We are a start-up working on search aids for collapsed buildings. Rescue trainers are waiting for our first units: live cockroaches that carry electronics on their backs, can be steered by radio and recharge in daylight.

1. Build 20 units a year. The first must be in trainers' hands this season.
2. Each animal is an adult Madagascar hissing cockroach, 60 to 70 mm long, 25 mm wide and 12 mm high. Its thorax has three plates that shift against each other. Its nine abdominal rings sit 4.1 mm apart and slide by up to 2.5 mm. It must still walk, climb and right itself.
3. The species has carried 11.2 g over pebbles. Add no more than 9 g.
4. The rigid parts must pass a slot 30 mm wide. Nothing may stand more than 30 mm above the thorax.
5. The animal turns when its left or right cercus (tail feeler) gets pulses of about 3 V at 50 Hz, returned through the fifth ring. No direct current may enter it.
6. Our base station uses the 2.4 GHz nRF24 protocol. We need 5 m of range. Our programming lead has six pins at 2.54 mm pitch.
7. Run for two hours on a 3.7 V supply, which suits our bench chargers. Half an hour of rest in full sun must give at least three more minutes of steering.
8. Trainers must be able to switch it off by hand, and to disconnect the battery and the charging source without a soldering iron. Connectors must take a 10 N knock from above, and the switch a 5 N push.
9. Use is dry, from 5 to 35 °C.
10. Aim for 600 euros a unit, without the animal.
11. The maker is a small electronics and model-making workshop. It has no vacuum coating and no money for moulds. One technician assembles everything under a microscope.

The designer's answer:

The animal is both chassis and drive, so I start with what it can carry and where it must stay free. It weighs about 8.2 g. With the full 11.2 g on its back it stands on three feet at a time, which gives 0.0194 kg × 9.81 / 3 = 0.063 N a foot. I take the longest leg, stretched level:

- Knee, 17 mm from the toe: 1.1 mN m, against an estimated 2.
- Trochanter, 27.5 mm: 1.7 against 3.
- Ankle, 5 mm: 0.3 against 1.

The middle foot is alone on its side and takes about half, 0.095 N, but its leg is shorter: 21.5 mm gives 2.0 mN m at the trochanter. The hips swing about near-upright axes and lift nothing. The neck and antennae carry nothing of mine. No motor is needed, because the electronics only tell the animal which way to turn.

**Where the weight can sit**

I need a controller, a radio, a charger, a cell and something that makes power from light. The controller board is 33 × 17.8 mm and the radio 28.7 × 14.6 mm. Side by side they are 32.4 mm wide, over the 30 mm slot. End to end they are 61.7 mm long and cover the abdomen. So I stack them over the thorax and leave the abdomen to the light collector.

One folded rigid-flex board would save the wires between boards, but it has to be bought in with set-up charges spread over twenty units. Three plain FR4 boards can be etched and populated in the workshop, so the cost aim decides for them. The controller and booster are 0.8 mm thick. At 1.6 mm the controller alone would gain 33 × 17.8 × 0.8 mm³, about 0.9 g.

From the bottom, the stack is saddle, foam tape, controller, two 3 mm acrylic pads, radio, cell in its cradle, and booster. The booster's top is 10.9 mm above the controller's.

**Holding on to three moving plates**

A solid glued pad would lock the thorax plates together. The saddle is therefore a 1.1 mm plate, 17 × 14.5 mm, with 48 free columns underneath, each 1.2 mm square. Their tips follow the back and are glued to it, and no column bridges a seam. It is printed in elastic resin of Shore 50A. Moulded silicone would also work, but there is no money for a mould.

The worst knock is 10 N on the outer end of the rear connector, 18 mm behind the saddle's middle. That is 180 N mm. Over 69 mm² of column tips it squeezes the rear row at about 0.8 MPa and pulls the front row at about 0.5 MPa, if the top plate stays flat. The soft resin will give visibly, so this needs a test.

**Light on a back that slides**

A rigid panel over the abdomen would stop it bending. I order an ultrathin organic module, 0.004 mm thick and drawn at 0.06 mm, with three cells in series, 1.9 V and 17 mW. It is bought because it needs vacuum coating. Glued all over, it would have to stretch as the rings part. I bond it only in a band on each of rings 2 to 9 and leave a free fold between bands. Bending down by 16° about a hinge 6.7 mm below the back opens 1.87 mm. Bending up by 6° closes 0.7 mm, which covers the rest of the rings' 2.5 mm slide. With the 0.75 mm left unbonded, each fold needs 2.6 mm of film. I estimate that a fold buckles at 0.1 N, or 0.7 mN m at that height, against about 6 from the abdomen's muscles.

Two gold rails on the front band collect the current. From each, a lead-out of 0.05 mm copper foil, gold-flashed, goes to a silver wire. Gold-coated polyimide would be another vacuum job, while foil can be laser-cut and creased here. Each foot has about 5 mm² on its rail, through conductive tape.

**Energy**

With its receiver always on, the pack would draw about 20 mA awake. Two hours would take 40 mAh, all that a lithium polymer pouch of 20 × 11 × 3 mm nominally holds. Charging stops at 4.10 V and the controller sleeps below 3.5 V, which I estimate leaves four fifths, 32 mAh. A thicker pouch would add weight and lift the connectors. The receiver takes about 13 of the 20 mA, so the controller opens it for only 5 ms in every 20. The pack then draws 20 − 0.75 × 13 = 10.3 mA on average, 38 mW at 3.7 V, and two hours take 21 mAh. The base station must repeat each command for over 20 ms. An nRF24 radio can do that by itself, with fifteen repeats 1.5 ms apart. The booster takes the film at 0.95 V and 18 mA and returns about 3.5 mA to the cell. It holds the cell at 4.10 V, 4.19 V at worst, and shuts off outside 0 to 42 °C. While the animal rests the controller sleeps on 0.3 mA, so 3.2 mA remains. It then listens twice a second, and a wake-up must be repeated for over half a second. Half an hour gives 1.6 mAh, or 9.3 minutes of steering.

**Protecting the pouch**

The booster carries both connectors, and a pouch must not take their knocks. A rigid printed cradle stands on the radio, passes round the cell and holds the booster. Foam between cell and booster would be simpler, but would put the load through the pouch. The cradle's window is 3.5 mm high, so a cell swollen by a tenth to 3.3 mm still has room. Its roof is 0.6 mm thick, with another 0.6 mm of relief above it for the solder joints.

The rear connector's outer end hangs about 12 mm past the cradle's wall, so a knock there bends the roof with 120 N mm. I estimate that the cradle holds about 9 N for good and roughly twice that as a knock.

**Signals and switch**

The controller has the six serial holes at 2.54 mm pitch for the programming lead. Its two rear corner pins pulse the cerci at 3.3 V and 50 Hz. Each goes through 1 kΩ, which limits a short to 3.3 mA, and 2.2 µF, which blocks direct current. The return wires end in resin beads on the fifth ring, just above its side edge, out of the hind legs' usual reach.

Seven wires link radio and controller. The radio is an nRF24L01+ with its antenna at the rear. The cell stops where the antenna begins, 3.4 mm short of the radio's end, but part of the booster and the rear connector still stand above the antenna.

Bought screw terminal blocks at 2.54 mm pitch let battery and film be disconnected without an iron. The front one joins cell, booster and load, and the rear one takes the film. Both are soldered, and their legs are bedded in UV resin. A slide switch cuts the controller's supply. It sits across the front right corner and reaches 14.4 mm from the centreline. Its resin bed has a 4 × 5 mm foot on the controller and a collar over the radio's corner, so the finger's push doesn't fall on the solder joint alone.

**Putting it together**

The technician solders the wires to the open controller, then lowers the radio over the links and solders them on top. The switch follows, then the cell in its cradle, then the finished booster. Two turns of polyimide tape bind the stack's middle. The saddle is glued to the animal and the stack pressed onto its tape. The film goes on next, then the lead-outs, their edge tape and the electrodes. The terminals open without solder. Replacing the cell means cutting the wrap and breaking glue, and taking the pack off means unsoldering the electrode wires.

**Against the brief**

- Volume: not shown yet. Printing, laser cutting and in-house boards need no moulds, and 20 a year leaves 2.6 weeks a unit, but the assembly hours have to be timed. The date of the first unit stays open until the film's delivery is known.
- Added mass: met as drawn, by estimate, 15 g all-up less 8.2 g of animal, or 6.8 g of the 9 allowed. The boards' chips and small parts aren't in the model yet and must fit in the other 2.2 g.
- Slot: met. The rigid parts are about 24 mm wide. The foil lead-outs reach further but bend.
- Height: met, about 25 mm of the 30 allowed, to the top of the lead loops.
- Walking: muscle margins hold by estimate. Climbing and self-righting are to be tested, since a tall pack makes a roll harder.
- Pulses: met at the controller, 3.3 V at 50 Hz without direct current. The voltage left at a cercus is to be tested.
- Programming lead: met on the bare controller. In the finished pack the switch bed and the looped leads crowd the holes, so access there is to be tested.
- Range of 5 m: to be tested. The antenna is not yet tuned.
- Two hours: met by calculation. They take 10.3 mA × 2 h = 21 mAh, of about 32 mAh that the cell gives between 4.10 and 3.5 V. That leaves a third for cold and ageing. The run is to be tested before release, also at 5 °C, with the base station's repeats set. You have yet to confirm that it can send them.
- Sun: met by calculation, 9.3 minutes against three, as long as the charger stays below 42 °C. If the film's 17 mW is rated at 1.9 V, it gives only about 9 mA, which is still good for 4.2 minutes. A full charge, 32 mAh at 3.2 mA, would take 10 hours of sun.
- Switching off and disconnecting: met, by the slide switch and by the screws that free the cell's and the film's leads.
- Knock and push: to be tested.
- Temperature: to be tested. The charger's window covers 5 to 35 °C, but a dark animal in full sun may pass 42 °C, and charging then pauses.
- Cost: not costed. Plain boards, printed parts, foil lead-outs and standard terminals serve it. The 600 euros can't be judged until the film is quoted.

One weak spot remains. With several leg joints at their ends and the abdomen swung over, a hind leg can brush a slack electrode wire. The wire has to be rerouted or held closer to the body before release.

design.py (build123d, millimetres) builds the pieces and their assembly, and ends with product, the parts list, where each made piece names the folder of its shop programs. Its other words: bodies: what moves as one, the first standing still; joins: how the copies of a body hold; joints: a tree, each at 0 in the pose drawn; stops: copies that meet at the end of a range; cables: drawn only; order: each copy with the way it comes from, and how far; show: about six seconds of the product at work; bends: pressed aside as the other moves; carries: the load of its use; yearly: how many are made in a year; spec: the ratings, loads, sizes and flows of such a product; drives: what moves each axis; balances: it walks, flies, swims or balances. Part 1 of 2:

FILE: design.py
"""Rechargeable cyborg cockroach: a radio stimulator pack and a solar film on a live hissing cockroach."""

import functools
from math import cos, pi, radians, sin, sqrt, tan

from build123d import *


# The pack's frame: origin in the middle of the controller's front edge, on its top face; x to the tail, y to the right.
PACK_HEIGHT, NOSE_DOWN = 13.5, 14
PACK = Pos(0, 0, PACK_HEIGHT) * Rot(0, -NOSE_DOWN, 0)
LEFT, RIGHT = -1, 1
SIDES = {LEFT: "left", RIGHT: "right"}
LOW = (Align.CENTER, Align.CENTER, Align.MIN)

# ---- Boards; the pin holes have the 2.54 pitch of pin headers
PITCH, PIN_HOLE, LEAD_HOLE = 2.54, 1.0, 0.7
CONTROLLER_L, CONTROLLER_W, CONTROLLER_T = 33, 17.8, 0.8  # Pro Mini outline
ROW_Y = 3 * PITCH
LEFT_ROW = {name: ((k + 1.5) * PITCH, -ROW_Y) for k, name in enumerate("TXO RXI RST GND D2 D3 D4 D5 D6 D7 D8 D9".split())}
RIGHT_ROW = {name: ((k + 1.5) * PITCH, ROW_Y) for k, name in enumerate("RAW GND RADIO_GND VCC A3 A2 A1 BODY_GND D13 D12 D11 D10".split())}
SERIAL_ROW = {name: (PITCH / 2, (k - 2.5) * PITCH) for k, name in enumerate("BLK GND VCC RXI TXO DTR".split())}
RADIO_X, RADIO_L, RADIO_W, RADIO_T = 3, 28.7, 14.6, 1.2
RADIO_HEADER_X, RADIO_HEADER_Y = 4.8, -2.6
RADIO_HOLES = {name: (RADIO_HEADER_X + k % 2 * PITCH, RADIO_HEADER_Y + (3 - k // 2) * PITCH) for k, name in enumerate("IRQ GND SCK VCC MISO MOSI CE CSN".split())}
RADIO_LINKS, SOLDER_R, SOLDER_H = [name for name in RADIO_HOLES if name != "IRQ"], 0.75, 0.5
BOOSTER_X, BOOSTER_L, BOOSTER_W, BOOSTER_T, BOOSTER_RIM = 12.6, 17.6, 12.4, 0.8, 1.6
BOOSTER_END = BOOSTER_X + BOOSTER_L
BOOSTER_IN = {name: (BOOSTER_END - BOOSTER_RIM, (k - 1.5) * PITCH) for k, name in enumerate("GND SPARE MINUS PLUS".split())}
BOOSTER_OUT = {name: (BOOSTER_X + BOOSTER_RIM, (k + 0.5) * PITCH) for k, name in enumerate("MINUS PLUS".split())}
INDUCTOR_AT, INDUCTOR_W, INDUCTOR_H = (25.2, 3.4), 4, 1.8
RESISTOR_AT, RESISTOR_PITCH, RESISTOR_L, RESISTOR_D, RESISTOR_LEAD = (22.4, -1.5), 3 * PITCH, 3.6, 1.8, 0.45
CLIPPED = 0.3  # how far a lead stands out under the booster

# ---- The stack, from the controller up
RADIO_PAD, RADIO_PADS_AT, PAD_R = (3, 8, 3), [(10.6, 0), (25, 0)], 0.5
CELL_X, CELL_L, CELL_W, CELL_T, CELL_GUARD_L = 8.3, 20, 11, 3, 3  # pouch size 301120; it ends where the antenna begins
CRADLE_BARS, CRADLE_BAR, CRADLE_POST, CRADLE_WALL, CRADLE_OPEN_Y = (10.4, 24), (2.8, 1.2), (3.6, 0.8), 1.6, -3.5
CELL_ROOM, ROOF_T, RELIEF_DEPTH, RELIEF_D, APRON_X = 0.2, 0.6, 0.6, 2, 7.5
CELL_HEADROOM = 0.5  # over the pouch, which swells by a tenth as it ages
RADIO_Z = RADIO_PAD[2]
RADIO_TOP = RADIO_Z + RADIO_T
CELL_Z = RADIO_TOP + CRADLE_BAR[1]
ROOF_Z = CELL_Z + CELL_T + CELL_HEADROOM
BOOSTER_Z = ROOF_Z + ROOF_T + RELIEF_DEPTH
BOOSTER_TOP = BOOSTER_Z + BOOSTER_T
BLOCK_H, BLOCK_W, BLOCK_D, BLOCK_LEG = 8.5, 5.8, 6.2, 0.6  # two poles at 2.54
BLOCK_LEG_L, LEG_BEND_R = 3.5, 0.7  # the legs' length as sold
BASE_WINDOW, BASE_WINDOW_Z = (0.4, 1.7, 2), 1.3
BLOCK_SHOULDER, BLOCK_HEEL, BLOCK_CROWN = 5.2, 4, (-2, 1.1)
ENTRY_X, ENTRY, ENTRY_MOUTH, SCREW_BORE, SCREW_Z = 2.6, (3, 1.7), (4.4, 2.3), 1.9, -0.4
FRONT_BLOCK_AT, FRONT_BLOCK_TILT = (12.3, PITCH, BOOSTER_TOP + 1.8), 16
REAR_BLOCK_AT, REAR_BLOCK_TILT = (30.6, PITCH, BOOSTER_TOP + 1.6), 8
FRONT_BLOCK = Pos(FRONT_BLOCK_AT) * Rot(0, FRONT_BLOCK_TILT, 180)
REAR_BLOCK = Pos(REAR_BLOCK_AT) * Rot(0, -REAR_BLOCK_TILT, 0)
SWITCH_BODY, SWITCH_LEVER, SWITCH_TRAVEL, SWITCH_PITCH = (8.5, 3.7, 3.5), (2, 1.5, 2), 2, 2.5
SWITCH_LEGS = (5, 2.6, 0.6)  # one enters RAW; the other two are clipped
SWITCH = Pos(RIGHT_ROW["RAW"][0], ROW_Y + SWITCH_PITCH, RADIO_TOP) * Rot(0, 0, 90)
SWITCH_BED_W, SWITCH_BED_Y, SWITCH_BASE_H = 4, (3.9, 9.5), 0.8
BLOCK_BED_W, BLOCK_BED_COVER, RELIEF_R = 4.2, 0.5, 1
TAPE_T, WRAP_R, WRAP_STATIONS = 0.06, 0.5, (10, 13, 16.5, 20, 22)
# The wrap's crown, left to right, at each station
WRAP_CROWNS = [
    [(-7.6, 4.6), (-6.9, 6.9), (-6.7, 9.9), (-3.2, 11.1), (0, 12.3), (4.6, 12.7), (7.5, 10.0), (7.7, 4.6)],
    [(-8.1, 4.5), (-7.1, 7.0), (-6.7, 11.3), (-2.6, 12.1), (0.6, 13.2), (4.5, 13.2), (7.5, 10.4), (7.9, 4.6)],
    [(-7.8, 4.9), (-7.4, 6.7), (-6.7, 11.3), (-2.9, 12.2), (0.2, 13.0), (4.4, 13.0), (7.5, 10.5), (7.7, 4.5)],
    [(-8.2, 4.4), (-7.1, 7.1), (-6.6, 11.2), (-2.5, 12.9), (0.8, 13.0), (4.7, 12.6), (7.5, 10.4), (8.0, 4.7)],
    [(-7.9, 4.7), (-7.3, 6.9), (-6.7, 11.3), (-2.3, 13.0), (1.0, 12.8), (4.8, 12.7), (7.5, 10.4), (7.8, 4.5)],
]
WRAP_FOOT_Y, WRAP_FOOT_TOP = 9.3, 1.5
CELL_TAPE_X, CELL_TAPE_W = CRADLE_BARS[0] + CRADLE_POST[0], 10

# ---- Saddle
SADDLE_X, SADDLE_L, SADDLE_W, SADDLE_T, SADDLE_TAPE_T = 21, 17, 14.5, 1.1, 0.5
COLUMN_W, COLUMN_PITCH, COLUMNS = 1.2, 1.8, (9, 8)
SADDLE_HOLLOW = (7, 3.9)  # half axes of the oval over the crown, which has no columns
SADDLE_DEPTH, SADDLE_BOND, BOND = 5, 0.05, 0.02
SADDLE_TOP = -CONTROLLER_T - SADDLE_TAPE_T

# ---- The animal. Its joints are drawn as balls in cups and tongues under lips
BACK_LEAN, BELLY_LEAN, PLAY = 12, 30, 0.03
# x, half width, height of the side edge, of the back and of the belly
PRONOTUM = [(3.7, 1.5, -7.6, -7.1, -7.9), (4.5, 3.6, -7.7, -6.1, -8.3), (6, 5.4, -7.8, -5.1, -8.9), (8.5, 7.2, -7.9, -4.2, -10), (12, 8.7, -8, -3.4, -11.1), (15.3, 9.7, -8.1, -3, -11.7), (18, 9.6, -8.2, -2.9, -11.9)]
MESONOTUM = [(16.8, 8.2, -8.3, -3.7, -11.2), (18.4, 9.5, -8.4, -3.4, -11.7), (20.5, 11, -8.6, -3.2, -12.2), (23.3, 11.7, -8.8, -3.1, -12.6), (25.8, 11.4, -9.1, -3.1, -13)]
METANOTUM = [(24.6, 10.3, -9.1, -3.7, -12.4), (26.5, 11.2, -9.4, -3.5, -13), (28.6, 11.9, -9.9, -3.4, -13.7)]
WAIST_AT, WAIST_SLOPE, WAIST_SIZE, WAIST_DEPTH = (31.3, 0, -10.6), 14, (11.9, 6.8, 3.9), 3.7
WAIST = Pos(WAIST_AT) * Rot(0, WAIST_SLOPE, 0)
WAIST_TURN, WAIST_SWING = -8, 9
RING_L = 4.1
# Each ring of the abdomen at its rear lip: half width, back, belly
RING_SIZES = [(11.7, 6.7, 4), (11.8, 6.6, 4.2), (12.2, 6.5, 4.4), (12.5, 6.2, 4.4), (12.4, 5.8, 4.2), (12, 5.2, 3.8), (10.9, 4.4, 3.2), (8.3, 3.3, 2.4)]
TAIL = [(2.2, 6.3, 2.3, 1.5), (3.5, 4.4, 1.5, 0.9), (4.3, 2.2, 0.6, 0.4)]
RING_STEP, WAIST_STEP, LIP = (0.5, 0.45, 0.6), (0.9, 0.45, 0.6), 0.17
RING_BENDS = [13, 3, 0, 0, -1, -2, -1, 1]  # of rings 2 to 9, tail down
ARCH_UP, ARCH_DOWN = -6, 16  # the rings slide by 2.5 at most, here as 22 degrees of a hinge
CERCUS_AT, CERCUS_L, CERCUS_SPLAY = (1.6, 3.9, -0.7), 2.4, 20
NECK_AT, HEAD_R, NOD = (7, 0, -9.6), 2.9, 10
ANTENNA_AT, ANTENNA_L, ANTENNA_BOW, ANTENNA_BALL, ANTENNA_RINGS, ANTENNA_SWEEP = (-1.9, 2.2, 0.2), 22, 1.7, 0.5, 18, 25
ANTENNA_POSE = {LEFT: (-122, -12), RIGHT: (117, -7)}  # heading and rise
FACE = [(-1.2, 0.1, 1.9, 2.2), (-2.9, 0.6, 1.6, 2), (-4, 1.1, 1, 1.4), (-4.4, 1.3, 0.4, 0.6)]  # z, x, half depth, half width
EYE_AT, EYE_R = (-0.9, 1.7, -1.4), 0.8
PALP = [((1, 0.6, -3.3), 0.3), ((0.9, 3.2, -3.5), 0.24), ((-0.3, 5.2, -4), 0.2), ((-0.5, 5.9, -4.4), 0.2), ((-0.9, 6.6, -4.8), 0.4), ((-1.1, 7, -5), 0.2)]
HIPS = {"front": (12.3, 3, -12.4), "middle": (19.5, 3.2, -13.4), "hind": (27, 3.5, -14.8)}
LEG_PARTS = ("coxa", "femur", "tibia", "tarsus")
LEG_LENGTHS = {"front": (6, 8, 6, 4), "middle": (7.5, 9.5, 7, 5), "hind": (7, 10.5, 12, 5)}
LEG_BALLS, LEG_NECKS = (1, 0.7, 0.58, 0.46), (0.62, 0.52, 0.44, 0.33)
LEG_GIRTHS = {"coxa": (1.15, 1.8), "femur": (0.75, 1.1), "tibia": (0.62, 0.78)}  # half width, half depth
LEG_COLLARS, LEG_HUMPS = (1.1, 1.9, 1.8, 0.9), (0.45, 0.1, 0)  # length of each neck; how far each link swells away from its fork
KNOB_WALL, SPINE_L, SPINE_PITCH, TOE_R, TARSOMERES = 0.26, 1.3, 1.3, 0.45, 5
HIP_SPLAYS, HIP_SWING = {"front": 25, "middle": 16, "hind": 18}, 20  # the middle of each hip's swing, and how far it goes each way
LEG_FOLDS = [(35, 132), (25, 130), (5, 100)]  # least and most bend at trochanter, knee and ankle
# A pair's build, mirrored left and right: the coxa's rise and roll, and the twist of femur, tibia and tarsus
LEG_BUILDS = {"front": (-7, 120, -120, 115, -145), "middle": (-8, 110, -170, 75, 0), "hind": (-18, 118, 170, 155, -105)}
# The coxa's splay, and the bend at trochanter, knee and ankle
LEG_POSE = {
    ("front", LEFT): (21, 67, 103, 83),
    ("middle", LEFT): (13, 116, 124, 64),
    ("hind", LEFT): (8, 56, 76, 16),
    ("front", RIGHT): (30, 99, 90, 39),
    ("middle", RIGHT): (22, 89, 89, 58),
    ("hind", RIGHT): (32, 52, 79, 93),
}

# ---- Solar film: 0.004 thick in life, drawn thicker
FILM_T, STRIP_T, RAIL_T, FOLD_L, FILM_X = 0.06, 0.05, 0.03, 0.75, 0.2
FOLD_FILM = FOLD_L + radians(ARCH_DOWN) * RING_SIZES[0][1]  # film left unbonded in each fold, so that the rings open fully
FILM_EDGE, FILM_RINGS = 0.01, range(2, 10)
RAILS = {3: 0.17, 4: 0.17, 5: 0.17, 6: 0.16, 7: 0.15, 8: 0.18, 9: 0.08}  # share of the arch that each strip leaves at its ends
FRONT_RAIL, RAIL_GAP, CROSS_BAR_X = RAILS[3], 0.03, 2.6  # the cathode's cross bar stops 0.8 short of the anode's rail
MARGIN_W, MARGIN_RINGS, MARGIN_GAP = 1.5, range(4, 9), 0.1
EDGE_TAPE_W, EDGE_TAPE_SLANT, EDGE_TAPE_RAMP = 2.3, 14, (0.045, 0.075)  # the ramp: shares of the arch from a tab's middle
TAB_W, TAB_T, TAB_FOOT, TAB_R, CONTACT_T = 2, 0.05, 2.6, 1, 0.08
TAB_ROOT, TAB_SHARES = 1.45, {RIGHT: 0.105, LEFT: 0.895}  # along the band and across its arch, on the two rails
TAB_LIFT, TAB_SLANT = {LEFT: 26, RIGHT: 36}, {LEFT: 0, RIGHT: 30}  # of the crease
LAND, LAND_RIM, COVERLAY_RIM = (6.4, 3.2), 0.3, {LEFT: (0.5, 1.2), RIGHT: (1.2, 1.2)}  # the bare land; foil and coverlay reach beyond it
LAND_SEATS = {LEFT: (5.2, -0.9, -23), RIGHT: (7.2, -3.8, -3)}  # on the blade: along, across, skew
BEAD_R, GROUND_BEAD_R, GROUND_RING = 0.45, 0.7, 5
GROUND_SHARE, GROUND_WAY_R = 0.075, 0.9  # a hole through each rail leaves the shell bare for an electrode


# ---------------------------------------------------------------- the animal
def arch(w, h, lean, start=0.0, end=1.0, steps=10):
    """Points across a back or a belly, from its right edge to its left."""
    edge = radians(lean)
    turns = [edge + (pi - 2 * edge) * (start + (end - start) * k / steps) for k in range(steps + 1)]
    return [(w * cos(t) / cos(edge), h * (sin(t) - sin(edge)) / (1 - sin(edge))) for t in turns]


def section(plane, w, back, belly):
    with BuildSketch(plane) as outline:
        with BuildLine():
            Spline(arch(w, back, BACK_LEAN))
            Spline(arch(w, -belly, BELLY_LEAN))
        make_face()
    return outline.sketch


def plate_sections(rows):
    return [section(Plane.YZ.offset(x).shift_origin((x, 0, edge)), w, back - edge, edge - belly) for x, w, edge, back, belly in rows]


def less(size, step):
    return [a - b for a, b in zip(size, step)]


@functools.cache
def thorax_plates():
    with BuildPart() as plates:
        loft(plate_sections(PRONOTUM))
        loft(plate_sections(MESONOTUM))
        loft(plate_sections(METANOTUM) + [section(Plane(WAIST * Plane.YZ.location), *WAIST_SIZE)])
    return plates.part


def hip(pair, side):
    x, y, z = HIPS[pair]
    return Vector(x, side * y, z)


def make_thorax():
    mouth = less(WAIST_SIZE, [LIP] * 3)
    hips = [hip(pair, side) for pair in HIPS for side in (LEFT, RIGHT)]
    with BuildPart() as thorax:
        add(thorax_plates())
        with Locations(*[at + Vector(0, 0, 0.4) for at in hips]):
            Cone(0.7, 2.4, 2.2, align=LOW)
        with Locations(*hips):
            Sphere(LEG_BALLS[0] + PLAY, mode=Mode.SUBTRACT)
        with Locations(NECK_AT):
            Sphere(HEAD_R + PLAY, mode=Mode.SUBTRACT)
        loft([section(Plane(WAIST * Plane.YZ.offset(x).location), *size) for x, size in ((0.1, mouth), (-WAIST_DEPTH, less(mouth, (0.8, 0.6, 0.8))))], mode=Mode.SUBTRACT)
    return thorax.part


def antenna_root(side):
    return Vector(ANTENNA_AT[0], side * ANTENNA_AT[1], ANTENNA_AT[2])


def make_head():
    with BuildPart() as head:
        Sphere(HEAD_R)
        for z, x, depth, width in FACE:
            with BuildSketch(Plane.XY.offset(z)):
                with Locations((x, 0)):
                    Ellipse(depth, width)
        loft(ruled=True)
        for side in (LEFT, RIGHT):
            for (x, y, z), r in PALP:
                with BuildSketch(Plane((x, side * y, z), x_dir=(1, 0, 0), z_dir=(0, side, 0))):
                    Circle(r)
            loft(ruled=True)
            with Locations((EYE_AT[0], side * EYE_AT[1], EYE_AT[2])):
                Sphere(EYE_R)
            with Locations(Plane(antenna_root(side), z_dir=antenna_root(side))):
                Sphere(ANTENNA_BALL + PLAY, mode=Mode.SUBTRACT)
    return head.part


def make_antenna():
    with BuildPart() as antenna:
        for k in range(2 * ANTENNA_RINGS + 1):
            share = k / (2 * ANTENNA_RINGS)
            r = 0.4 if k in (1, 2) else (0.32 - 0.2 * share) * (1 - 0.16 * (k % 2))
            with BuildSketch(Plane.YZ.offset(share * ANTENNA_L)):
                with Locations((0, 4 * ANTENNA_BOW * share * (1 - share))):
                    Circle(r)
        loft(ruled=True)
        Sphere(ANTENNA_BALL)
    return antenna.part


def ring_rows(n):
    """Stations along the bare part of ring n: x, half width, back, belly."""
    front = less(WAIST_SIZE, WAIST_STEP) if n == 1 else less(RING_SIZES[n - 2], RING_STEP)
    return [(0, *front)] + (TAIL if n > len(RING_SIZES) else [(RING_L, *RING_SIZES[n - 1])])


def ring_size(n, x):
    rows = ring_rows(n)
    a, b = next((a, b) for a, b in zip(rows, rows[1:]) if x <= b[0] or b is rows[-1])
    return [u + (v - u) * (x - a[0]) / (b[0] - a[0]) for u, v in zip(a[1:], b[1:])]


def rolled(size, depth, radius):
    """A section's size, that far along a barrel about the hinge."""
    w, back, belly = size
    return w * sqrt(1 - (depth / radius) ** 2), sqrt(back**2 - depth**2), sqrt(belly**2 - depth**2)


def make_ring(n):
    rows = ring_rows(n)
    front = rows[0][1:]
    tongue = [(-d, *rolled(front, d, front[2])) for d in (0.3 * front[1], 0.15 * front[1])]
    with BuildPart() as ring:
        loft([section(Plane.YZ.offset(x), *size) for x, *size in tongue + rows], ruled=True)
        if n <= len(RING_SIZES):
            mouth = less(RING_SIZES[n - 1], [LIP] * 3)
            depths = [share * mouth[1] for share in (-0.02, 0.16, 0.32, 0.46)]
            loft([section(Plane.YZ.offset(RING_L - d), *rolled(mouth, d, mouth[1])) for d in depths], mode=Mode.SUBTRACT)
        else:
            for side in (LEFT, RIGHT):
                with Locations(cercus(side)):
                    Cone(0.55, 0.2, CERCUS_L, align=LOW)
    return ring.part


def cercus(side):
    return Pos(CERCUS_AT[0], side * CERCUS_AT[1], CERCUS_AT[2]) * Rot(0, 0, side * CERCUS_SPLAY) * Rot(0, 100, 0)


def make_leg_link(pair, k):
    """Coxa, femur or tibia along x: a ball at its root, and at its tip a fork that opens toward -z."""
    length, (width, depth) = LEG_LENGTHS[pair][k], LEG_GIRTHS[LEG_PARTS[k]]
    neck, seat, slot = LEG_NECKS[k], LEG_BALLS[k + 1] + PLAY, LEG_NECKS[k + 1] + PLAY
    knob, collar = seat + KNOB_WALL, LEG_COLLARS[k]
    waist = knob - 0.12
    rows = [(0, neck, neck, 0), (collar, neck, neck, 0)]
    for share, full in ((0.14, 0.6), (0.3, 0.92), (0.48, 1), (0.7, 0.7), (0.88, 0.2), (1, 0)):
        ends = neck if share < 0.48 else waist
        rows.append((collar + share * (length - collar), ends + full * (width - ends), ends + full * (depth - ends), full * LEG_HUMPS[k]))
    with BuildPart() as link:
        for x, w, d, hump in rows:
            with BuildSketch(Plane.YZ.offset(x)):
                with Locations((0, hump)):
                    Ellipse(w, d + 0.001)
        loft(ruled=True)
        Sphere(LEG_BALLS[k])
        if LEG_PARTS[k] == "tibia":
            for i in range(int((length - 3.5) / SPINE_PITCH) + 1):
                for roll in (-65, 65) if i % 2 else (-100, 0, 100):
                    with Locations(Pos(length - 1.7 - i * SPINE_PITCH, 0, 0) * Rot(roll, 0, 0) * Pos(0, 0, 0.3) * Rot(0, 45, 0)):
                        Cone(0.2, 0.04, SPINE_L, align=LOW)
        with Locations((length, 0, 0)):
            Sphere(knob)
            Sphere(seat, mode=Mode.SUBTRACT)
        with BuildSketch(Plane.XZ.shift_origin((length, 0, 0))):
            least, most = LEG_FOLDS[k]
            Polygon((0, 0), *[(4 * cos(radians(a)), -4 * sin(radians(a))) for a in (least, (least + most) / 2, most)], align=None)
            offset(amount=slot)
        extrude(amount=slot, both=True, mode=Mode.SUBTRACT)
    return link.part


def make_tarsus(pair):
    length, neck, collar = LEG_LENGTHS[pair][3], LEG_NECKS[3], LEG_COLLARS[3]
    bead = (length - collar) / (TARSOMERES - 1)
    beads = [point for i in range(TARSOMERES - 1) for point in ((collar + i * bead, neck - 0.03 * i), (collar + (i + 0.75) * bead, 0.5 - 0.04 * i))]
    with BuildPart() as tarsus:
        with BuildSketch():
            Polygon((0, 0), (length, 0), (length, 0.2), *beads[::-1], (0, neck), align=None)
        revolve(axis=Axis.X)
        Sphere(LEG_BALLS[3])
        with Locations((length, 0, 0)):
            Sphere(TOE_R)  # pad
        for side in (LEFT, RIGHT):
            with Locations(Pos(length, 0, 0) * Rot(0, 0, side * 50) * Rot(0, 78, 0)):
                Cone(0.16, 0.04, 0.62, align=LOW)  # claw
    return tarsus.part


def spot(frame, *point):
    return (frame * Pos(*point)).position


def way(frame, *direction):
    return spot(frame, *direction) - frame.position


def leg_frames(pair, side):
    """Places of a leg's four links."""
    rise, roll, *twists = LEG_BUILDS[pair]
    splay, *bends = LEG_POSE[pair, side]
    frames = [Pos(spot(PACK, hip(pair, side))) * Rot(0, 0, side * splay) * Rot(0, -rise, 0) * Rot(side * roll, 0, 0)]
    for length, bend, twist in zip(LEG_LENGTHS[pair], bends, twists):
        frames.append(frames[-1] * Pos(length, 0, 0) * Rot(0, bend, 0) * Rot(side * twist, 0, 0))
    return frames


def ring_frames():
    frames = {1: PACK * WAIST * Rot(0, 0, WAIST_TURN)}
    for n, bend in enumerate(RING_BENDS, 2):
        frames[n] = frames[n - 1] * Pos(RING_L, 0, 0) * Rot(0, bend, 0)
    return frames


RINGS = ring_frames()
LEGS = {leg: leg_frames(*leg) for leg in LEG_POSE}
HEAD = PACK * Pos(NECK_AT)
ANTENNAE = {side: Pos(spot(HEAD, antenna_root(side))) * Rot(0, 0, turn) * Rot(0, -rise, 0) for side, (turn, rise) in ANTENNA_POSE.items()}


# ---------------------------------------------------------------- solar film, tabs and electrodes
def on_back(n, x, share, lift):
    w, back, _ = ring_size(n, x)
    return Vector(x, *arch(w + lift, back + lift, BACK_LEAN, share, share)[0])


def layer(n, x, lift, thickness, start, end, steps=10, bulge=lambda share: 0):
    """Section of a thin layer over the back of ring n."""
    shares = [start + (end - start) * k / steps for k in range(steps + 1)]
    inner, outer = ([tuple(on_back(n, x, share, t + bulge(share)))[1:] for share in shares] for t in (lift, lift + thickness))
    with BuildSketch(Plane.YZ.offset(x)) as outline:
        with BuildLine():
            Spline(inner)
            Spline(outer)
            Line(inner[0], outer[0])
            Line(inner[-1], outer[-1])
        make_face()
    return outline.sketch


def stations(n, inset):
    first = FILM_X if n == FILM_RINGS[0] else FOLD_L
    *between, last = [row[0] for row in ring_rows(n)[1:]]
    return [first + inset, *between, last - inset]


def make_film_band(n):
    """The bonded band on ring n. Behind the front one, its two gold rails are drawn as part of it"""
    with BuildPart() as band:
        loft([layer(n, x, 0, FILM_T, FILM_EDGE, 1 - FILM_EDGE) for x in stations(n, 0)], ruled=True)
        if n == GROUND_RING:
            with Locations(*[ground_spot(side) for side in SIDES]):
                Sphere(GROUND_WAY_R, mode=Mode.SUBTRACT)
    return band.part


def make_rail(side):
    """Gold on the front band: the anode's rail on the right, the cathode's with its cross bar on the left."""
    n = FILM_RINGS[0]
    shares = (FILM_EDGE, FRONT_RAIL) if side == RIGHT else (FRONT_RAIL + RAIL_GAP, 1 - FILM_EDGE)
    with BuildPart() as rail:
        loft([layer(n, x, FILM_T, RAIL_T, *shares) for x in stations(n, 0.02)], ruled=True)
        if side == LEFT:
            with Locations((0, on_back(n, CROSS_BAR_X, 1 - FRONT_RAIL, FILM_T).Y, 0)):
                Box(CROSS_BAR_X, 2 * WAIST_SIZE[0], 2 * WAIST_SIZE[1], align=Align.MIN, mode=Mode.SUBTRACT)
    return rail.part


def make_cell_strip(n):
    with BuildPart() as strip:
        loft([layer(n, x, FILM_T, STRIP_T, RAILS[n], 1 - RAILS[n]) for x in stations(n, 0.02)], ruled=True)
    return strip.part


def pleat(n, share):
    """Section of a fold: from the lip aft, forward again, and aft along the next ring to its band, FOLD_FILM in all."""
    behind, half = RINGS[n].inverse() * RINGS[n + 1], FILM_T / 2
    lip = on_back(n, RING_L, share, half)
    front, end = (spot(behind, on_back(n + 1, x, share, half)) for x in (0, FOLD_L))
    plane = Plane(end, x_dir=end - front, z_dir=(end - front).cross(lip - end))
    start, high, _ = plane.to_local_coords(lip)
    lap, r = (FOLD_FILM + start - high) / 2, high / 4
    fore = -FOLD_L + r
    aft = fore + lap
    with BuildSketch(plane) as outline:
        with BuildLine():
            for t in (half, -half):
                Line((start, high + t), (aft - r, high + t))
                ThreePointArc((aft - r, high + t), (aft + t, 3 * r), (aft - r, 2 * r - t))
                Line((aft - r, 2 * r - t), (fore, 2 * r - t))
                ThreePointArc((fore, 2 * r - t), (fore - r + t, r), (fore, t))
                Line((fore, t), (0, t))
            Line((start, high + half), (start, high - half))
            Line((0, half), (0, -half))
        make_face()
    return outline.sketch


def make_film_fold(n, steps=10):
    """The free band from ring n to the next, which lies in a flat pleat behind the lip until the rings open."""
    with BuildPart() as fold:
        loft([pleat(n, FILM_EDGE + (1 - 2 * FILM_EDGE) * k / steps) for k in range(steps + 1)])
    return fold.part


def make_film_margin(n):
    """The film's bare rim, which stands off the flank; the left one is the right one turned over."""
    lip, front, rear = (on_back(ring, x, FILM_EDGE, FILM_T).Y for ring, x in ((n - 1, RING_L), (n, FOLD_L), (n, RING_L)))
    past = FOLD_L + 3 * MARGIN_GAP
    inner = front + (rear - front) * (past - FOLD_L) / (RING_L - FOLD_L)
    with BuildPart() as margin:
        with BuildSketch():
            Polygon((MARGIN_GAP, lip + 2 * MARGIN_GAP), (past, lip + 2 * MARGIN_GAP), (past, inner), (RING_L, rear), (RING_L, rear + MARGIN_W), (MARGIN_GAP, lip + MARGIN_W), align=None)
        extrude(amount=FILM_T / 2, both=True)
    return margin.part


def margin_place(n, side):
    return RINGS[n] * Pos(0, 0, on_back(n, RING_L / 2, FILM_EDGE, FILM_T / 2).Z) * Rot(90 - 90 * side, 0, 0)


def make_edge_tape():
    """Across the front band from flank to flank, over the feet of both tabs."""
    n, (flat, down) = FILM_RINGS[0], EDGE_TAPE_RAMP

    def bulge(share):
        off = min(abs(share - seat) for seat in TAB_SHARES.values())
        return (CONTACT_T + TAB_T + 2 * TAPE_T + RAIL_T) * cos(pi / 2 * min(max((off - flat) / (down - flat), 0), 1)) ** 2

    with BuildPart() as tape:
        loft([layer(n, x, FILM_T + RAIL_T, TAPE_T, FILM_EDGE, 1 - FILM_EDGE, 90, bulge) for x in stations(n, 0)], ruled=True)
        with Locations(Pos(on_back(n, FILM_X, 0.5, 0)) * Rot(0, -EDGE_TAPE_SLANT, 0)):
            Box(EDGE_TAPE_W, 3 * WAIST_SIZE[0], 3 * WAIST_SIZE[1], align=(Align.MIN, Align.CENTER, Align.CENTER), mode=Mode.INTERSECT)
        with Locations(*[tab_seat(side) for side in SIDES]):  # it parts round each tab's crease
            Box(TAB_FOOT, TAB_W + 1, 2, align=(Align.MIN, Align.CENTER, Align.CENTER), mode=Mode.SUBTRACT)
    return tape.part


def tab_seat(side):
    """On a rail, under the middle of the tab's crease: y runs along the crease, z out of the back."""
    n, share, lift = FILM_RINGS[0], TAB_SHARES[side], FILM_T + RAIL_T
    at = on_back(n, TAB_ROOT, share, lift)
    forward = on_back(n, TAB_ROOT - 1, share, lift) - at
    out = forward.cross(on_back(n, TAB_ROOT, share + 0.01, lift) - on_back(n, TAB_ROOT, share - 0.01, lift))
    return Plane(at, x_dir=forward, z_dir=out).location * Pos(0, 0, CONTACT_T) * Rot(0, 0, TAB_SLANT[side])


def crease_ends(side):
    half = TAB_W / 2 / cos(radians(TAB_SLANT[side]))
    return [(0, half), (0, -half)]


def foot_outline(side):
    """The foot lies along the rail, whatever the crease's slant."""
    heel = [tuple(spot(Rot(0, 0, -TAB_SLANT[side]), -TAB_FOOT, y, 0))[:2] for y in (TAB_W / 2, -TAB_W / 2)]
    return [*crease_ends(side)[::-1], *heel]


def land_seat(side):
    x, y, skew = LAND_SEATS[side]
    return Pos(x, y, 0) * Rot(0, 0, skew)


def blade_outline(side, along, across):
    """From the crease out round the land, that far beyond it."""
    x, y = LAND[0] / 2 + along, LAND[1] / 2 + across
    return [*crease_ends(side), *[tuple(spot(land_seat(side), *corner, 0))[:2] for corner in ((-x, -y), (x, -y), (x, y), (-x, y))]]


def tab_blade(side):
    """Where the tab's straight part starts, on its underside."""
    return Pos(0, 0, TAB_R + TAB_T) * Rot(0, -TAB_LIFT[side], 0) * Pos(0, 0, -TAB_R - TAB_T)


def make_contact_tape(side):
    n = FILM_RINGS[0]
    with BuildPart() as tape:
        with BuildSketch(Plane(tab_seat(side))):
            Polygon(*foot_outline(side), align=None)
        extrude(amount=-1)
        loft([section(Plane.YZ.offset(x), *[size + FILM_T + RAIL_T for size in ring_size(n, x)]) for x in (0, RING_L + 1)], mode=Mode.SUBTRACT)
    return tape.part


def make_creased(side, lift, thickness, rim):
    """One layer of a lead-out: foot, crease and blade."""
    with BuildPart() as creased:
        with BuildSketch(Plane.XY.offset(lift)):
            Polygon(*foot_outline(side), align=None)
        extrude(amount=thickness)
        with BuildSketch(Plane.YZ):
            with Locations((0, lift)):
                Rectangle(2 * crease_ends(side)[0][1], thickness, align=(Align.CENTER, Align.MIN))
        revolve(axis=Axis((0, 0, TAB_R + TAB_T), (0, -1, 0)), revolution_arc=TAB_LIFT[side])
        with BuildSketch(Plane(tab_blade(side)).offset(lift)):
            Polygon(*blade_outline(side, *rim), align=None)
        extrude(amount=thickness)
    return creased.part


def make_tab(side):
    """Foot, neck and land in one foil. The foot lies face to face on the rail, through the contact tape."""
    return make_creased(side, 0, TAB_T, (LAND_RIM, LAND_RIM))


def make_coverlay(side):
    """Polyimide over the foil, with a window that leaves the land bare."""
    with BuildPart() as coverlay:
        add(make_creased(side, TAB_T, TAPE_T, COVERLAY_RIM[side]))
        with Locations(tab_blade(side) * land_seat(side)):
            Box(*LAND, 1, mode=Mode.SUBTRACT)
    return coverlay.part


TAB_PLACES = {side: RINGS[FILM_RINGS[0]] * tab_seat(side) for side in SIDES}
LAND_PLACES = {side: TAB_PLACES[side] * tab_blade(side) * land_seat(side) * Pos(0, 0, TAB_T) for side in SIDES}


def ground_spot(side):
    """On the back, just above the side edge of its ring, which keeps the hind leg from it."""
    x, y, z = on_back(GROUND_RING, (FOLD_L + RING_L) / 2, GROUND_SHARE, 0)
    return Vector(x, side * y, z)


def make_ground_bead(side):
    with BuildPart() as bead:
        with Locations(ground_spot(side)):
            Sphere(GROUND_BEAD_R)
        loft([section(Plane.YZ.offset(x), *size) for x, *size in ring_rows(GROUND_RING)], mode=Mode.SUBTRACT)
    return bead.part


def make_cercus_bead():
    with BuildPart() as bead:
        with Locations((0, 0, CERCUS_L)):
            Sphere(BEAD_R)
        Cone(0.55, 0.2, CERCUS_L, align=LOW, mode=Mode.SUBTRACT)
    return bead.part


# ---------------------------------------------------------------- the pack
def make_saddle():
    """Flat on top. Its free columns bend to each animal, and none bridges a seam between the three plates of the thorax."""
    grid = [place.position for place in GridLocations(COLUMN_PITCH, COLUMN_PITCH, *COLUMNS).local_locations]
    columns = [(SADDLE_X + at.X, at.Y) for at in grid if (at.X / SADDLE_HOLLOW[0]) ** 2 + (at.Y / SADDLE_HOLLOW[1]) ** 2 > 1]
    with BuildPart() as saddle:
        with BuildSketch(Plane.XY.offset(SADDLE_TOP)):
            with Locations((SADDLE_X, 0)):
                RectangleRounded(SADDLE_L, SADDLE_W, 0.4)
        extrude(amount=-SADDLE_T)
        with BuildSketch(Plane.XY.offset(SADDLE_TOP - SADDLE_T)):
            with Locations(*columns):
                Rectangle(COLUMN_W, COLUMN_W)
        extrude(amount=-SADDLE_DEPTH)
        with Locations((0, 0, SADDLE_BOND)):
            add(thorax_plates(), mode=Mode.SUBTRACT)
    return saddle.part


def make_pad(length, width, thickness):
    with BuildPart() as pad:
        with BuildSketch():
            RectangleRounded(length, width, PAD_R)
        extrude(amount=thickness)
    return pad.part


def make_saddle_tape():
    return make_pad(SADDLE_L, SADDLE_W, SADDLE_TAPE_T)


def make_radio_pad():
    return make_pad(*RADIO_PAD)


def make_cell_cradle():
    """Stands on the radio and carries the booster, so that a knock on a block goes round the pouch.
    Its roof keeps the booster's solder joints from the pouch"""
    (bar_l, bar_h), (post_l, post_w), (front, rear) = CRADLE_BAR, CRADLE_POST, CRADLE_BARS
    inner = CELL_W / 2 + CELL_ROOM
    left, right, end, top = -inner - post_w, inner + CRADLE_WALL, rear + bar_l, ROOF_Z + ROOF_T
    with BuildPart() as cradle:
        with BuildSketch(Plane.XY.offset(RADIO_TOP)):  # two bars, between which the radio's parts stand
            for x, y in ((front, left), (rear, CRADLE_OPEN_Y)):
                with Locations((x, y)):
                    Rectangle(bar_l, right - y, align=Align.MIN)
        extrude(amount=bar_h)
        with BuildSketch(Plane.XY.offset(CELL_Z)):  # a post on the left and a wall on the right
            with Locations((front, left)):
                Rectangle(post_l, post_w, align=Align.MIN)
            with Locations((front, inner)):
                Rectangle(end - front, CRADLE_WALL, align=Align.MIN)
        extrude(amount=ROOF_Z - CELL_Z)
        with BuildSketch(Plane.XY.offset(ROOF_Z)) as roof:
            Polygon((front, left), (front + post_l, left), (front + 2 * post_l, -CELL_W / 2), (BOOSTER_END, -CELL_W / 2), (BOOSTER_END, CELL_W / 2), (end, right), (front, right), align=None)
        extrude(amount=ROOF_T)
        for z in (CELL_Z - ROOF_T, ROOF_Z):  # aprons keep the radio's joints and the front block from the cell's end
            with Locations((APRON_X, 0, z)):
                Box(front - APRON_X, CELL_W, ROOF_T, align=(Align.MIN, Align.CENTER, Align.MIN))
        with BuildSketch(Plane.XY.offset(top)):  # the booster's seat, with room for its joints
            add(roof.sketch_local)
            Rectangle(BOOSTER_X, 2 * right, align=(Align.MIN, Align.CENTER), mode=Mode.SUBTRACT)
            for holes in (BOOSTER_IN, BOOSTER_OUT):
                with Locations((holes["PLUS"][0], holes["PLUS"][1] - PITCH / 2)):
                    SlotCenterToCenter(PITCH, RELIEF_D, rotation=90, mode=Mode.SUBTRACT)
            with Locations(BOOSTER_IN["GND"], *both_ends(RESISTOR_AT, RESISTOR_PITCH)):
                Circle(RELIEF_D / 2, mode=Mode.SUBTRACT)
        extrude(amount=RELIEF_DEPTH)
    return cradle.part


def make_solder_joint():
    """Over the end of a link, on top of the radio."""
    with BuildPart() as joint:
        with BuildSketch(Plane.XZ):
            Ellipse(SOLDER_R, SOLDER_H)
            Rectangle(SOLDER_R, SOLDER_H, align=Align.MIN, mode=Mode.INTERSECT)
        revolve(axis=Axis.Z)
    return joint.part


def both_ends(at, pitch):
    return [(at[0] + end * pitch / 2, at[1]) for end in (-1, 1)]


def make_board(x, length, width, thickness, pin_holes, lead_holes=()):
    with BuildPart() as board:
        with BuildSketch():
            with Locations((x + length / 2, 0)):
                Rectangle(length, width)
            for holes, d in ((pin_holes, PIN_HOLE), (lead_holes, LEAD_HOLE)):
                if holes:
                    with Locations(*holes):
                        Circle(d / 2, mode=Mode.SUBTRACT)
        extrude(amount=thickness)
    return board.part


def make_controller_board():
    return make_board(0, CONTROLLER_L, CONTROLLER_W, CONTROLLER_T, [*LEFT_ROW.values(), *RIGHT_ROW.values(), *SERIAL_ROW.values()])


def make_radio_board():
    return make_board(RADIO_X, RADIO_L, RADIO_W, RADIO_T, list(RADIO_HOLES.values()))


def make_booster_board():
    return make_board(BOOSTER_X, BOOSTER_L, BOOSTER_W, BOOSTER_T, [*BOOSTER_IN.values(), *BOOSTER_OUT.values()], both_ends(RESISTOR_AT, RESISTOR_PITCH))


def make_inductor():
    with BuildPart() as inductor:
        for z in (0, INDUCTOR_H - 0.4):  # the drum core's flanges
            with BuildSketch(Plane.XY.offset(z)):
                RectangleRounded(INDUCTOR_W, INDUCTOR_W, 0.7)
            extrude(amount=0.4)
        with BuildSketch():
            RectangleRounded(INDUCTOR_W - 0.4, INDUCTOR_W - 0.4, 1)
        extrude(amount=INDUCTOR_H)
    return inductor.part


def make_resistor():
    r, end, tip = RESISTOR_D / 2, RESISTOR_PITCH / 2, -BOOSTER_T - CLIPPED
    with BuildPart() as resistor:
        with BuildSketch(Plane.XZ):
            with Locations((0, r)):
                Rectangle(RESISTOR_L - 1, RESISTOR_D - 0.3)
                with Locations(*both_ends((0, 0), RESISTOR_L - 1.1)):
                    RectangleRounded(1.1, RESISTOR_D, 0.4)  # end caps
                Rectangle(2 * RESISTOR_L, RESISTOR_D, align=(Align.CENTER, Align.MAX), mode=Mode.SUBTRACT)
        revolve(axis=Axis((0, 0, r), (1, 0, 0)))
        with BuildLine():
            FilletPolyline((-end, 0, tip), (-end, 0, r), (end, 0, r), (end, 0, tip), radius=0.6)
        with BuildSketch(Plane((-end, 0, tip))):
            Circle(RESISTOR_LEAD / 2)
        sweep()
    return resistor.part


def make_cell():
    with BuildPart() as cell:
        with Locations((CELL_GUARD_L, 0, 0)):
            Box(CELL_L - CELL_GUARD_L, CELL_W, CELL_T, align=(Align.MIN, Align.CENTER, Align.MIN))
        fillet(cell.edges().filter_by(Axis.X), 0.6)
        fillet(cell.faces().sort_by(Axis.X)[-1].edges(), 0.3)
        Box(CELL_GUARD_L, CELL_W - 1.4, CELL_T - 0.5, align=(Align.MIN, Align.CENTER, Align.MIN))  # protection circuit, under its tape
    return cell.part


def make_terminal_block():
    """Its legs leave at x = 0, the screws face +x and the wire entries +z."""
    half = BLOCK_D / 2
    poles = [side * PITCH / 2 for side in (LEFT, RIGHT)]
    with BuildPart() as block:
        with BuildSketch(Plane.XZ):
            Polygon((0, -half), (BLOCK_HEEL, -half), (BLOCK_H, BLOCK_CROWN[0]), (BLOCK_H, BLOCK_CROWN[1]), (BLOCK_SHOULDER, half - 0.4), (BLOCK_SHOULDER, half), (0, half), align=None)
        extrude(amount=BLOCK_W / 2, both=True)
        fillet(block.edges().filter_by(Axis.Y), 0.15)
        for y in poles:
            for z, size in ((half, ENTRY_MOUTH), (half - 1.4, ENTRY)):
                with BuildSketch(Plane((ENTRY_X, y, z))):
                    Rectangle(*size)
            loft(mode=Mode.SUBTRACT)
            with Locations((ENTRY_X, y, -0.3)):
                Box(*ENTRY, 4, mode=Mode.SUBTRACT)  # pocket of the clamp
            with BuildSketch(Plane.YZ.offset(ENTRY_X)):
                with Locations((y, SCREW_Z)):
                    Circle(SCREW_BORE / 2)
            extrude(amount=BLOCK_H, mode=Mode.SUBTRACT)
            with BuildSketch(Plane.YZ):
                with Locations((y, SCREW_Z)):
                    Circle(BLOCK_LEG / 2)
            extrude(amount=ENTRY_X, mode=Mode.SUBTRACT)
            with Locations((0, y, BASE_WINDOW_Z)):
                Box(*BASE_WINDOW, align=(Align.MIN, Align.CENTER, Align.CENTER), mode=Mode.SUBTRACT)
    return block.part


def make_terminal_clamp(block, hole_x):
    """One pole: cage, screw, and a leg that is bent down and ends inside the booster's hole."""
    root = spot(block, 0, 0, SCREW_Z)
    along = way(block, 1, 0, 0)
    knee = root + along * ((hole_x - root.X) / along.X)
    bend = radians(along.get_angle(Vector(0, 0, 1)))
    drop = BLOCK_LEG_L - (knee - root).length + LEG_BEND_R * (2 * tan(bend / 2) - bend)
    corners = [spot(block.inverse(), point) for point in (root + along * 1.2, knee, knee - Vector(0, 0, drop))]
    with BuildPart() as clamp:
        with Locations((ENTRY_X, 0, SCREW_Z - 0.3)):
            Box(*ENTRY, 3.2)
            with Locations((0, 0, 0.3)):
                Box(ENTRY[0] - 0.6, ENTRY[1] - 0.4, 3.2, mode=Mode.SUBTRACT)
        with BuildSketch(Plane.YZ.offset(ENTRY_X + ENTRY[0] / 2)):
            with Locations((0, SCREW_Z)):
                Circle(SCREW_BORE / 2 - 0.15)
        extrude(amount=2.6)
        with Locations((ENTRY_X + ENTRY[0] / 2 + 2.6, 0, SCREW_Z)):
            Box(1, 0.4, SCREW_BORE, mode=Mode.SUBTRACT)  # the screw's slot
        with BuildLine():
            FilletPolyline(*corners, radius=LEG_BEND_R)
        with BuildSketch(Plane(corners[0], z_dir=(1, 0, 0))):
            Circle(BLOCK_LEG / 2)
        sweep()
    return clamp.part


def make_block_bed(block, hole_x):
    """Resin over a block's two legs, from its base to the booster, which takes a knock off them."""
    root, along = spot(block, 0, 0, SCREW_Z), way(block, 1, 0, 0)
    inward, edge = (1, BOOSTER_X) if along.X < 0 else (-1, BOOSTER_END)
    heel, top = spot(block, 0, 0, 0.2 - BLOCK_D / 2), spot(block, 0, 0, SCREW_Z + BLOCK_BED_COVER)
    knee = root.Z + along.Z * (hole_x - root.X) / along.X
    with BuildPart() as bed:
        with BuildSketch(Plane.XZ.offset(-root.Y)):
            corners = [(heel.X, heel.Z), (edge, heel.Z), (edge, BOOSTER_TOP), (hole_x + inward * 1.1, BOOSTER_TOP), (hole_x + inward * BLOCK_BED_COVER, knee + BLOCK_BED_COVER), (top.X, top.Z)]
            Polygon(*corners[::inward], align=None)
        extrude(amount=BLOCK_BED_W / 2, both=True)
        with Locations(*[block * Pos(0, side * PITCH / 2, 0) for side in SIDES]):
            add(make_terminal_clamp(block, hole_x), mode=Mode.SUBTRACT)
    return bed.part


def make_relief_bead():
    """Grips a stimulus wire by its coat, so that the abdomen's pull stays off the solder joint."""
    with BuildPart() as bead:
        Sphere(RELIEF_R)
        split(bisect_by=Plane.XY)
    return bead.part


def make_switch_body():
    length, width, height = SWITCH_BODY
    with BuildPart() as body:
        Box(length - 0.4, width - 0.4, height, align=LOW)
        with Locations((0, 0, SWITCH_BASE_H)):
            Box(length, width, height - SWITCH_BASE_H, align=LOW)  # steel frame
        with Locations((0, 0, height)):
            Box(SWITCH_LEVER[0] + SWITCH_TRAVEL + 2 * PLAY, SWITCH_LEVER[1] + 0.2, 2, mode=Mode.SUBTRACT)
        for k, leg in enumerate(SWITCH_LEGS, -1):
            with Locations((k * SWITCH_PITCH, 0, -leg)):
                Box(0.5, 0.4, leg, align=LOW)
    return body.part


def make_switch_bed():
    """Resin round the switch's base and long leg, between the boards and over the radio's corner, which takes the finger's push."""
    (inner, outer), top = SWITCH_BED_Y, RADIO_TOP + SWITCH_BASE_H
    collar = SWITCH.position.Y - SWITCH_BODY[0] / 2
    with BuildPart() as bed:
        with BuildSketch(Plane.YZ.offset(SWITCH.position.X)):
            Polygon((inner, 0), (CONTROLLER_W / 2, 0), (outer, RADIO_Z), (outer, top), (collar, top), (collar, RADIO_Z), (inner, RADIO_Z), align=None)
        extrude(amount=SWITCH_BED_W / 2, both=True)
        with Locations((RADIO_X, 0, RADIO_Z)):
            Box(RADIO_L, RADIO_W, RADIO_T, align=(Align.MIN, Align.CENTER, Align.MIN), mode=Mode.SUBTRACT)
        with Locations(SWITCH):
            add(make_switch_body(), mode=Mode.SUBTRACT)
    return bed.part


def make_switch_lever():
    length, width, height = SWITCH_LEVER
    with BuildPart() as lever:
        with Locations((-SWITCH_TRAVEL / 2, 0, SWITCH_BODY[2] - 0.95)):
            Box(length, width, height + 0.95, align=LOW)
    return lever.part


def wrap_outline(k, grow):
    foot = [(WRAP_FOOT_Y, WRAP_FOOT_TOP), (WRAP_FOOT_Y, -CONTROLLER_T), (-WRAP_FOOT_Y, -CONTROLLER_T), (-WRAP_FOOT_Y, WRAP_FOOT_TOP)]
    with BuildSketch(Plane.YZ.offset(WRAP_STATIONS[k])) as outline:
        Polygon(*(WRAP_CROWNS[k] + foot)[::-1], align=None)
        if grow:
            offset(amount=grow, kind=Kind.INTERSECTION)
        fillet(outline.vertices(), WRAP_R + grow)
    return outline.sketch


def make_cell_tape():
    """Keeps the radio's parts from the cell's pouch, and turns down over the radio's edge."""
    edge, belly = -RADIO_W / 2, CELL_W / 2
    upper = [(belly, CELL_Z), (-belly, CELL_Z), (edge - TAPE_T, RADIO_TOP + TAPE_T), (edge - TAPE_T, RADIO_Z)]
    lower = [(y + TAPE_T * across, z - TAPE_T * down) for (y, z), across, down in zip(upper, (0, 0.4, 1, 1), (1, 1, 0.6, 0))]
    with BuildPart() as tape:
        with BuildSketch(Plane.YZ.offset(CELL_TAPE_X)):
            Polygon(*upper, *lower[::-1], align=None)
        extrude(amount=CELL_TAPE_W, dir=(1, 0, 0))
    return tape.part


def make_wrap(count, lift):
    """A strip of tape round the stack, over its first stations."""
    with BuildPart() as wrap:
        loft([wrap_outline(k, lift + TAPE_T) for k in range(count)], ruled=True)
        loft([wrap_outline(k, lift) for k in range(count)], ruled=True, mode=Mode.SUBTRACT)
        with Locations(FRONT_BLOCK * Pos(-0.05, 0, 0)):  # it parts round the front block
            Box(BLOCK_H, BLOCK_W + 0.1, BLOCK_D + 0.1, align=(Align.MIN, Align.CENTER, Align.CENTER), mode=Mode.SUBTRACT)
    return wrap.part

if __name__ == "__main__":
    antenna, block, cercus_bead = make_antenna(), make_terminal_block(), make_cercus_bead()
    radio_pad, solder_joint, relief_bead = make_radio_pad(), make_solder_joint(), make_relief_bead()
    front_clamp = make_terminal_clamp(FRONT_BLOCK, BOOSTER_OUT["PLUS"][0])
    rear_clamp = make_terminal_clamp(REAR_BLOCK, BOOSTER_IN["PLUS"][0])

    def leg_pair(pair, k):
        link = make_tarsus(pair) if LEG_PARTS[k] == "tarsus" else make_leg_link(pair, k)
        return [LEGS[pair, side][k] * link for side in SIDES]

    def margin_pair(n):
        margin = make_film_margin(n)
        return [margin_place(n, side) * margin for side in SIDES]

    assembly = Compound(children=[
        PACK * make_thorax(),  # Thorax-1
        HEAD * make_head(),  # Head-1
        *[ANTENNAE[side] * antenna for side in SIDES],  # Antenna
        RINGS[1] * make_ring(1),  # Abdomen ring 1-1
        RINGS[2] * make_ring(2),  # Abdomen ring 2-1
        RINGS[3] * make_ring(3),  # Abdomen ring 3-1
        RINGS[4] * make_ring(4),  # Abdomen ring 4-1
        RINGS[5] * make_ring(5),  # Abdomen ring 5-1
        RINGS[6] * make_ring(6),  # Abdomen ring 6-1
        RINGS[7] * make_ring(7),  # Abdomen ring 7-1
        RINGS[8] * make_ring(8),  # Abdomen ring 8-1
        RINGS[9] * make_ring(9),  # Abdomen ring 9-1
        *leg_pair("front", 0),  # Front coxa
        *leg_pair("front", 1),  # Front femur
        *leg_pair("front", 2),  # Front tibia
        *leg_pair("front", 3),  # Front tarsus
        *leg_pair("middle", 0),  # Middle coxa
        *leg_pair("middle", 1),  # Middle femur
        *leg_pair("middle", 2),  # Middle tibia
        *leg_pair("middle", 3),  # Middle tarsus
        *leg_pair("hind", 0),  # Hind coxa
        *leg_pair("hind", 1),  # Hind femur
        *leg_pair("hind", 2),  # Hind tibia
        *leg_pair("hind", 3),  # Hind tarsus
        PACK * make_saddle(),  # Saddle-1
        PACK * Pos(SADDLE_X, 0, SADDLE_TOP) * make_saddle_tape(),  # Saddle tape-1
        PACK * Pos(0, 0, -CONTROLLER_T) * make_controller_board(),  # Controller board-1
        *[PACK * Pos(x, y, 0) * radio_pad for x, y in RADIO_PADS_AT],  # Radio pad
        PACK * Pos(0, 0, RADIO_Z) * make_radio_board(),  # Radio board-1
        *[PACK * Pos(*RADIO_HOLES[name], RADIO_TOP) * solder_joint for name in RADIO_LINKS],  # Solder joint
        PACK * make_cell_cradle(),  # Cell cradle-1
        PACK * Pos(CELL_X, 0, CELL_Z) * make_cell(),  # Cell-1
        PACK * make_cell_tape(),  # Cell tape-1
        PACK * Pos(0, 0, BOOSTER_Z) * make_booster_board(),  # Booster board-1
        PACK * Pos(*INDUCTOR_AT, BOOSTER_TOP) * make_inductor(),  # Inductor-1
        PACK * Pos(*RESISTOR_AT, BOOSTER_TOP) * make_resistor(),  # Resistor-1
        PACK * FRONT_BLOCK * block,  # Terminal block-1
        PACK * REAR_BLOCK * block,  # Terminal block-2
        *[PACK * FRONT_BLOCK * Pos(0, side * PITCH / 2, 0) * front_clamp for side in SIDES],  # Front clamp
        *[PACK * REAR_BLOCK * Pos(0, side * PITCH / 2, 0) * rear_clamp for side in SIDES],  # Rear clamp
        PACK * make_block_bed(FRONT_BLOCK, BOOSTER_OUT["PLUS"][0]),  # Front block bed-1
        PACK * make_block_bed(REAR_BLOCK, BOOSTER_IN["PLUS"][0]),  # Rear block bed-1
        *[PACK * Pos(*hole, 0) * relief_bead for hole in (LEFT_ROW["D9"], RIGHT_ROW["D10"])],  # Relief bead
        PACK * make_switch_bed(),  # Switch bed-1
        PACK * SWITCH * make_switch_body(),  # Switch body-1
        PACK * SWITCH * make_switch_lever(),  # Switch lever-1
        PACK * make_wrap(len(WRAP_STATIONS) - 1, 0),  # Inner wrap-1
        PACK * make_wrap(len(WRAP_STATIONS), TAPE_T + BOND),  # Outer wrap-1
        RINGS[2] * make_film_band(2),  # Film band 2-1
        RINGS[3] * make_film_band(3),  # Film band 3-1
        RINGS[4] * make_film_band(4),  # Film band 4-1
        RINGS[5] * make_film_band(5),  # Film band 5-1
        RINGS[6] * make_film_band(6),  # Film band 6-1
        RINGS[7] * make_film_band(7),  # Film band 7-1
        RINGS[8] * make_film_band(8),  # Film band 8-1
        RINGS[9] * make_film_band(9),  # Film band 9-1
        RINGS[3] * make_cell_strip(3),  # Solar strip 3-1
        RINGS[4] * make_cell_strip(4),  # Solar strip 4-1
        RINGS[5] * make_cell_strip(5),  # Solar strip 5-1
        RINGS[6] * make_cell_strip(6),  # Solar strip 6-1
        RINGS[7] * make_cell_strip(7),  # Solar strip 7-1
        RINGS[8] * make_cell_strip(8),  # Solar strip 8-1
        RINGS[9] * make_cell_strip(9),  # Solar strip 9-1
        RINGS[2] * make_film_fold(2),  # Film fold 2-1
        RINGS[3] * make_film_fold(3),  # Film fold 3-1
        RINGS[4] * make_film_fold(4),  # Film fold 4-1
        RINGS[5] * make_film_fold(5),  # Film fold 5-1
        RINGS[6] * make_film_fold(6),  # Film fold 6-1
        RINGS[7] * make_film_fold(7),  # Film fold 7-1
        RINGS[8] * make_film_fold(8),  # Film fold 8-1
        *margin_pair(4),  # Film margin 4
        *margin_pair(5),  # Film margin 5
        *margin_pair(6),  # Film margin 6
        *margin_pair(7),  # Film margin 7
        *margin_pair(8),  # Film margin 8
        RINGS[2] * make_rail(LEFT),  # Cathode rail-1
        RINGS[2] * make_rail(RIGHT),  # Anode rail-1
        RINGS[2] * make_edge_tape(),  # Edge tape-1
        RINGS[2] * make_contact_tape(LEFT),  # Cathode contact tape-1
        RINGS[2] * make_contact_tape(RIGHT),  # Anode contact tape-1
        TAB_PLACES[LEFT] * make_tab(LEFT),  # Cathode tab-1
        TAB_PLACES[RIGHT] * make_tab(RIGHT),  # Anode tab-1
        TAB_PLACES[LEFT] * make_coverlay(LEFT),  # Cathode coverlay-1
        TAB_PLACES[RIGHT] * make_coverlay(RIGHT),  # Anode coverlay-1
        RINGS[GROUND_RING] * make_ground_bead(LEFT),  # Left ground bead-1
        RINGS[GROUND_RING] * make_ground_bead(RIGHT),  # Right ground bead-1
        *[RINGS[9] * cercus(side) * cercus_bead for side in SIDES],  # Cercus bead
    ])


# ---------------------------------------------------------------- the product
ANIMAL = "Madagascar hissing cockroach, live adult, with its muscles as actuators"
FILM = f"ultrathin organic solar module, 3 cells in series, 1.9 V 17 mW, coated to order, with free bands {FOLD_FILM:.1f} long"
BLOCK = f"screw terminal block, 2 poles, 2.54 mm, 150 V 6 A, legs {BLOCK_LEG_L} long"
SLIDE = "slide switch SPDT, 8.5 x 3.7, 2 mm travel, lever 2, long legs"
POLES = {LEFT: "Cathode", RIGHT: "Anode"}
BLACK, BROWN, AMBER, GOLD = "#17110f plastic", "#4a2114 plastic", "#c98a10 plastic", "#b8892c gold"


def bought(name, finish, grams, material, **more):
    return {"bought": name, "finish": finish, "grams": grams, "material": material, **more}


def made(folder, material, finish, **more):
    return {"folder": folder, "material": material, "finish": finish, **more}


def link_name(pair, k):
    return f"{pair.capitalize()} {LEG_PARTS[k]}"


def of_side(name, side):
    return f"{name}-{1 if side == LEFT else 2}"


def copies(names, counts=()):
    return [f"{name}-{k + 1}" for name in names for k in range(2 if name in counts else 1)]


PAIRED = ["Antenna", *[link_name(pair, k) for pair in HIPS for k in range(len(LEG_PARTS))], *[f"Film margin {n}" for n in MARGIN_RINGS]]
SOLDER_JOINTS = [f"Solder joint-{k + 1}" for k in range(len(RADIO_LINKS))]
RING_GRAMS = (0.54, 0.55, 0.56, 0.61, 0.63, 0.62, 0.55, 0.41, 0.2)
LINK_GRAMS = (0.03, 0.02, 0.012, 0.003)
# The masses of the animal's parts are shares of an estimate, by volume
animal = {
    "Thorax": bought(ANIMAL, BLACK, 3, "chitin"),
    "Head": bought(ANIMAL, BLACK, 0.12, "chitin"),
    "Antenna": bought(ANIMAL, BROWN, 0.004, "chitin"),
    **{f"Abdomen ring {n}": bought(ANIMAL, BROWN, grams, "chitin") for n, grams in enumerate(RING_GRAMS, 1)},
    **{link_name(pair, k): bought(ANIMAL, BLACK, grams, "chitin") for pair in HIPS for k, grams in enumerate(LINK_GRAMS)},
}
film = {
    **{f"Film band {n}": bought(FILM, GOLD if n in RAILS else "clear", 0.002, "polyimide", flexible=True) for n in FILM_RINGS},
    **{f"{pole} rail": bought(FILM, GOLD, 0.001, "polyimide", flexible=True) for pole in POLES.values()},
    **{f"Film margin {n}": bought(FILM, "clear", 0.001, "polyimide", flexible=True) for n in MARGIN_RINGS},
    **{f"Solar strip {n}": bought(FILM, "#0b2f4a plastic", 0.001, "polyimide", flexible=True) for n in RAILS},
    **{f"Film fold {n}": bought(FILM, "#8a6420 gold", 0.001, "polyimide", flexible=True) for n in FILM_RINGS[:-1]},
}
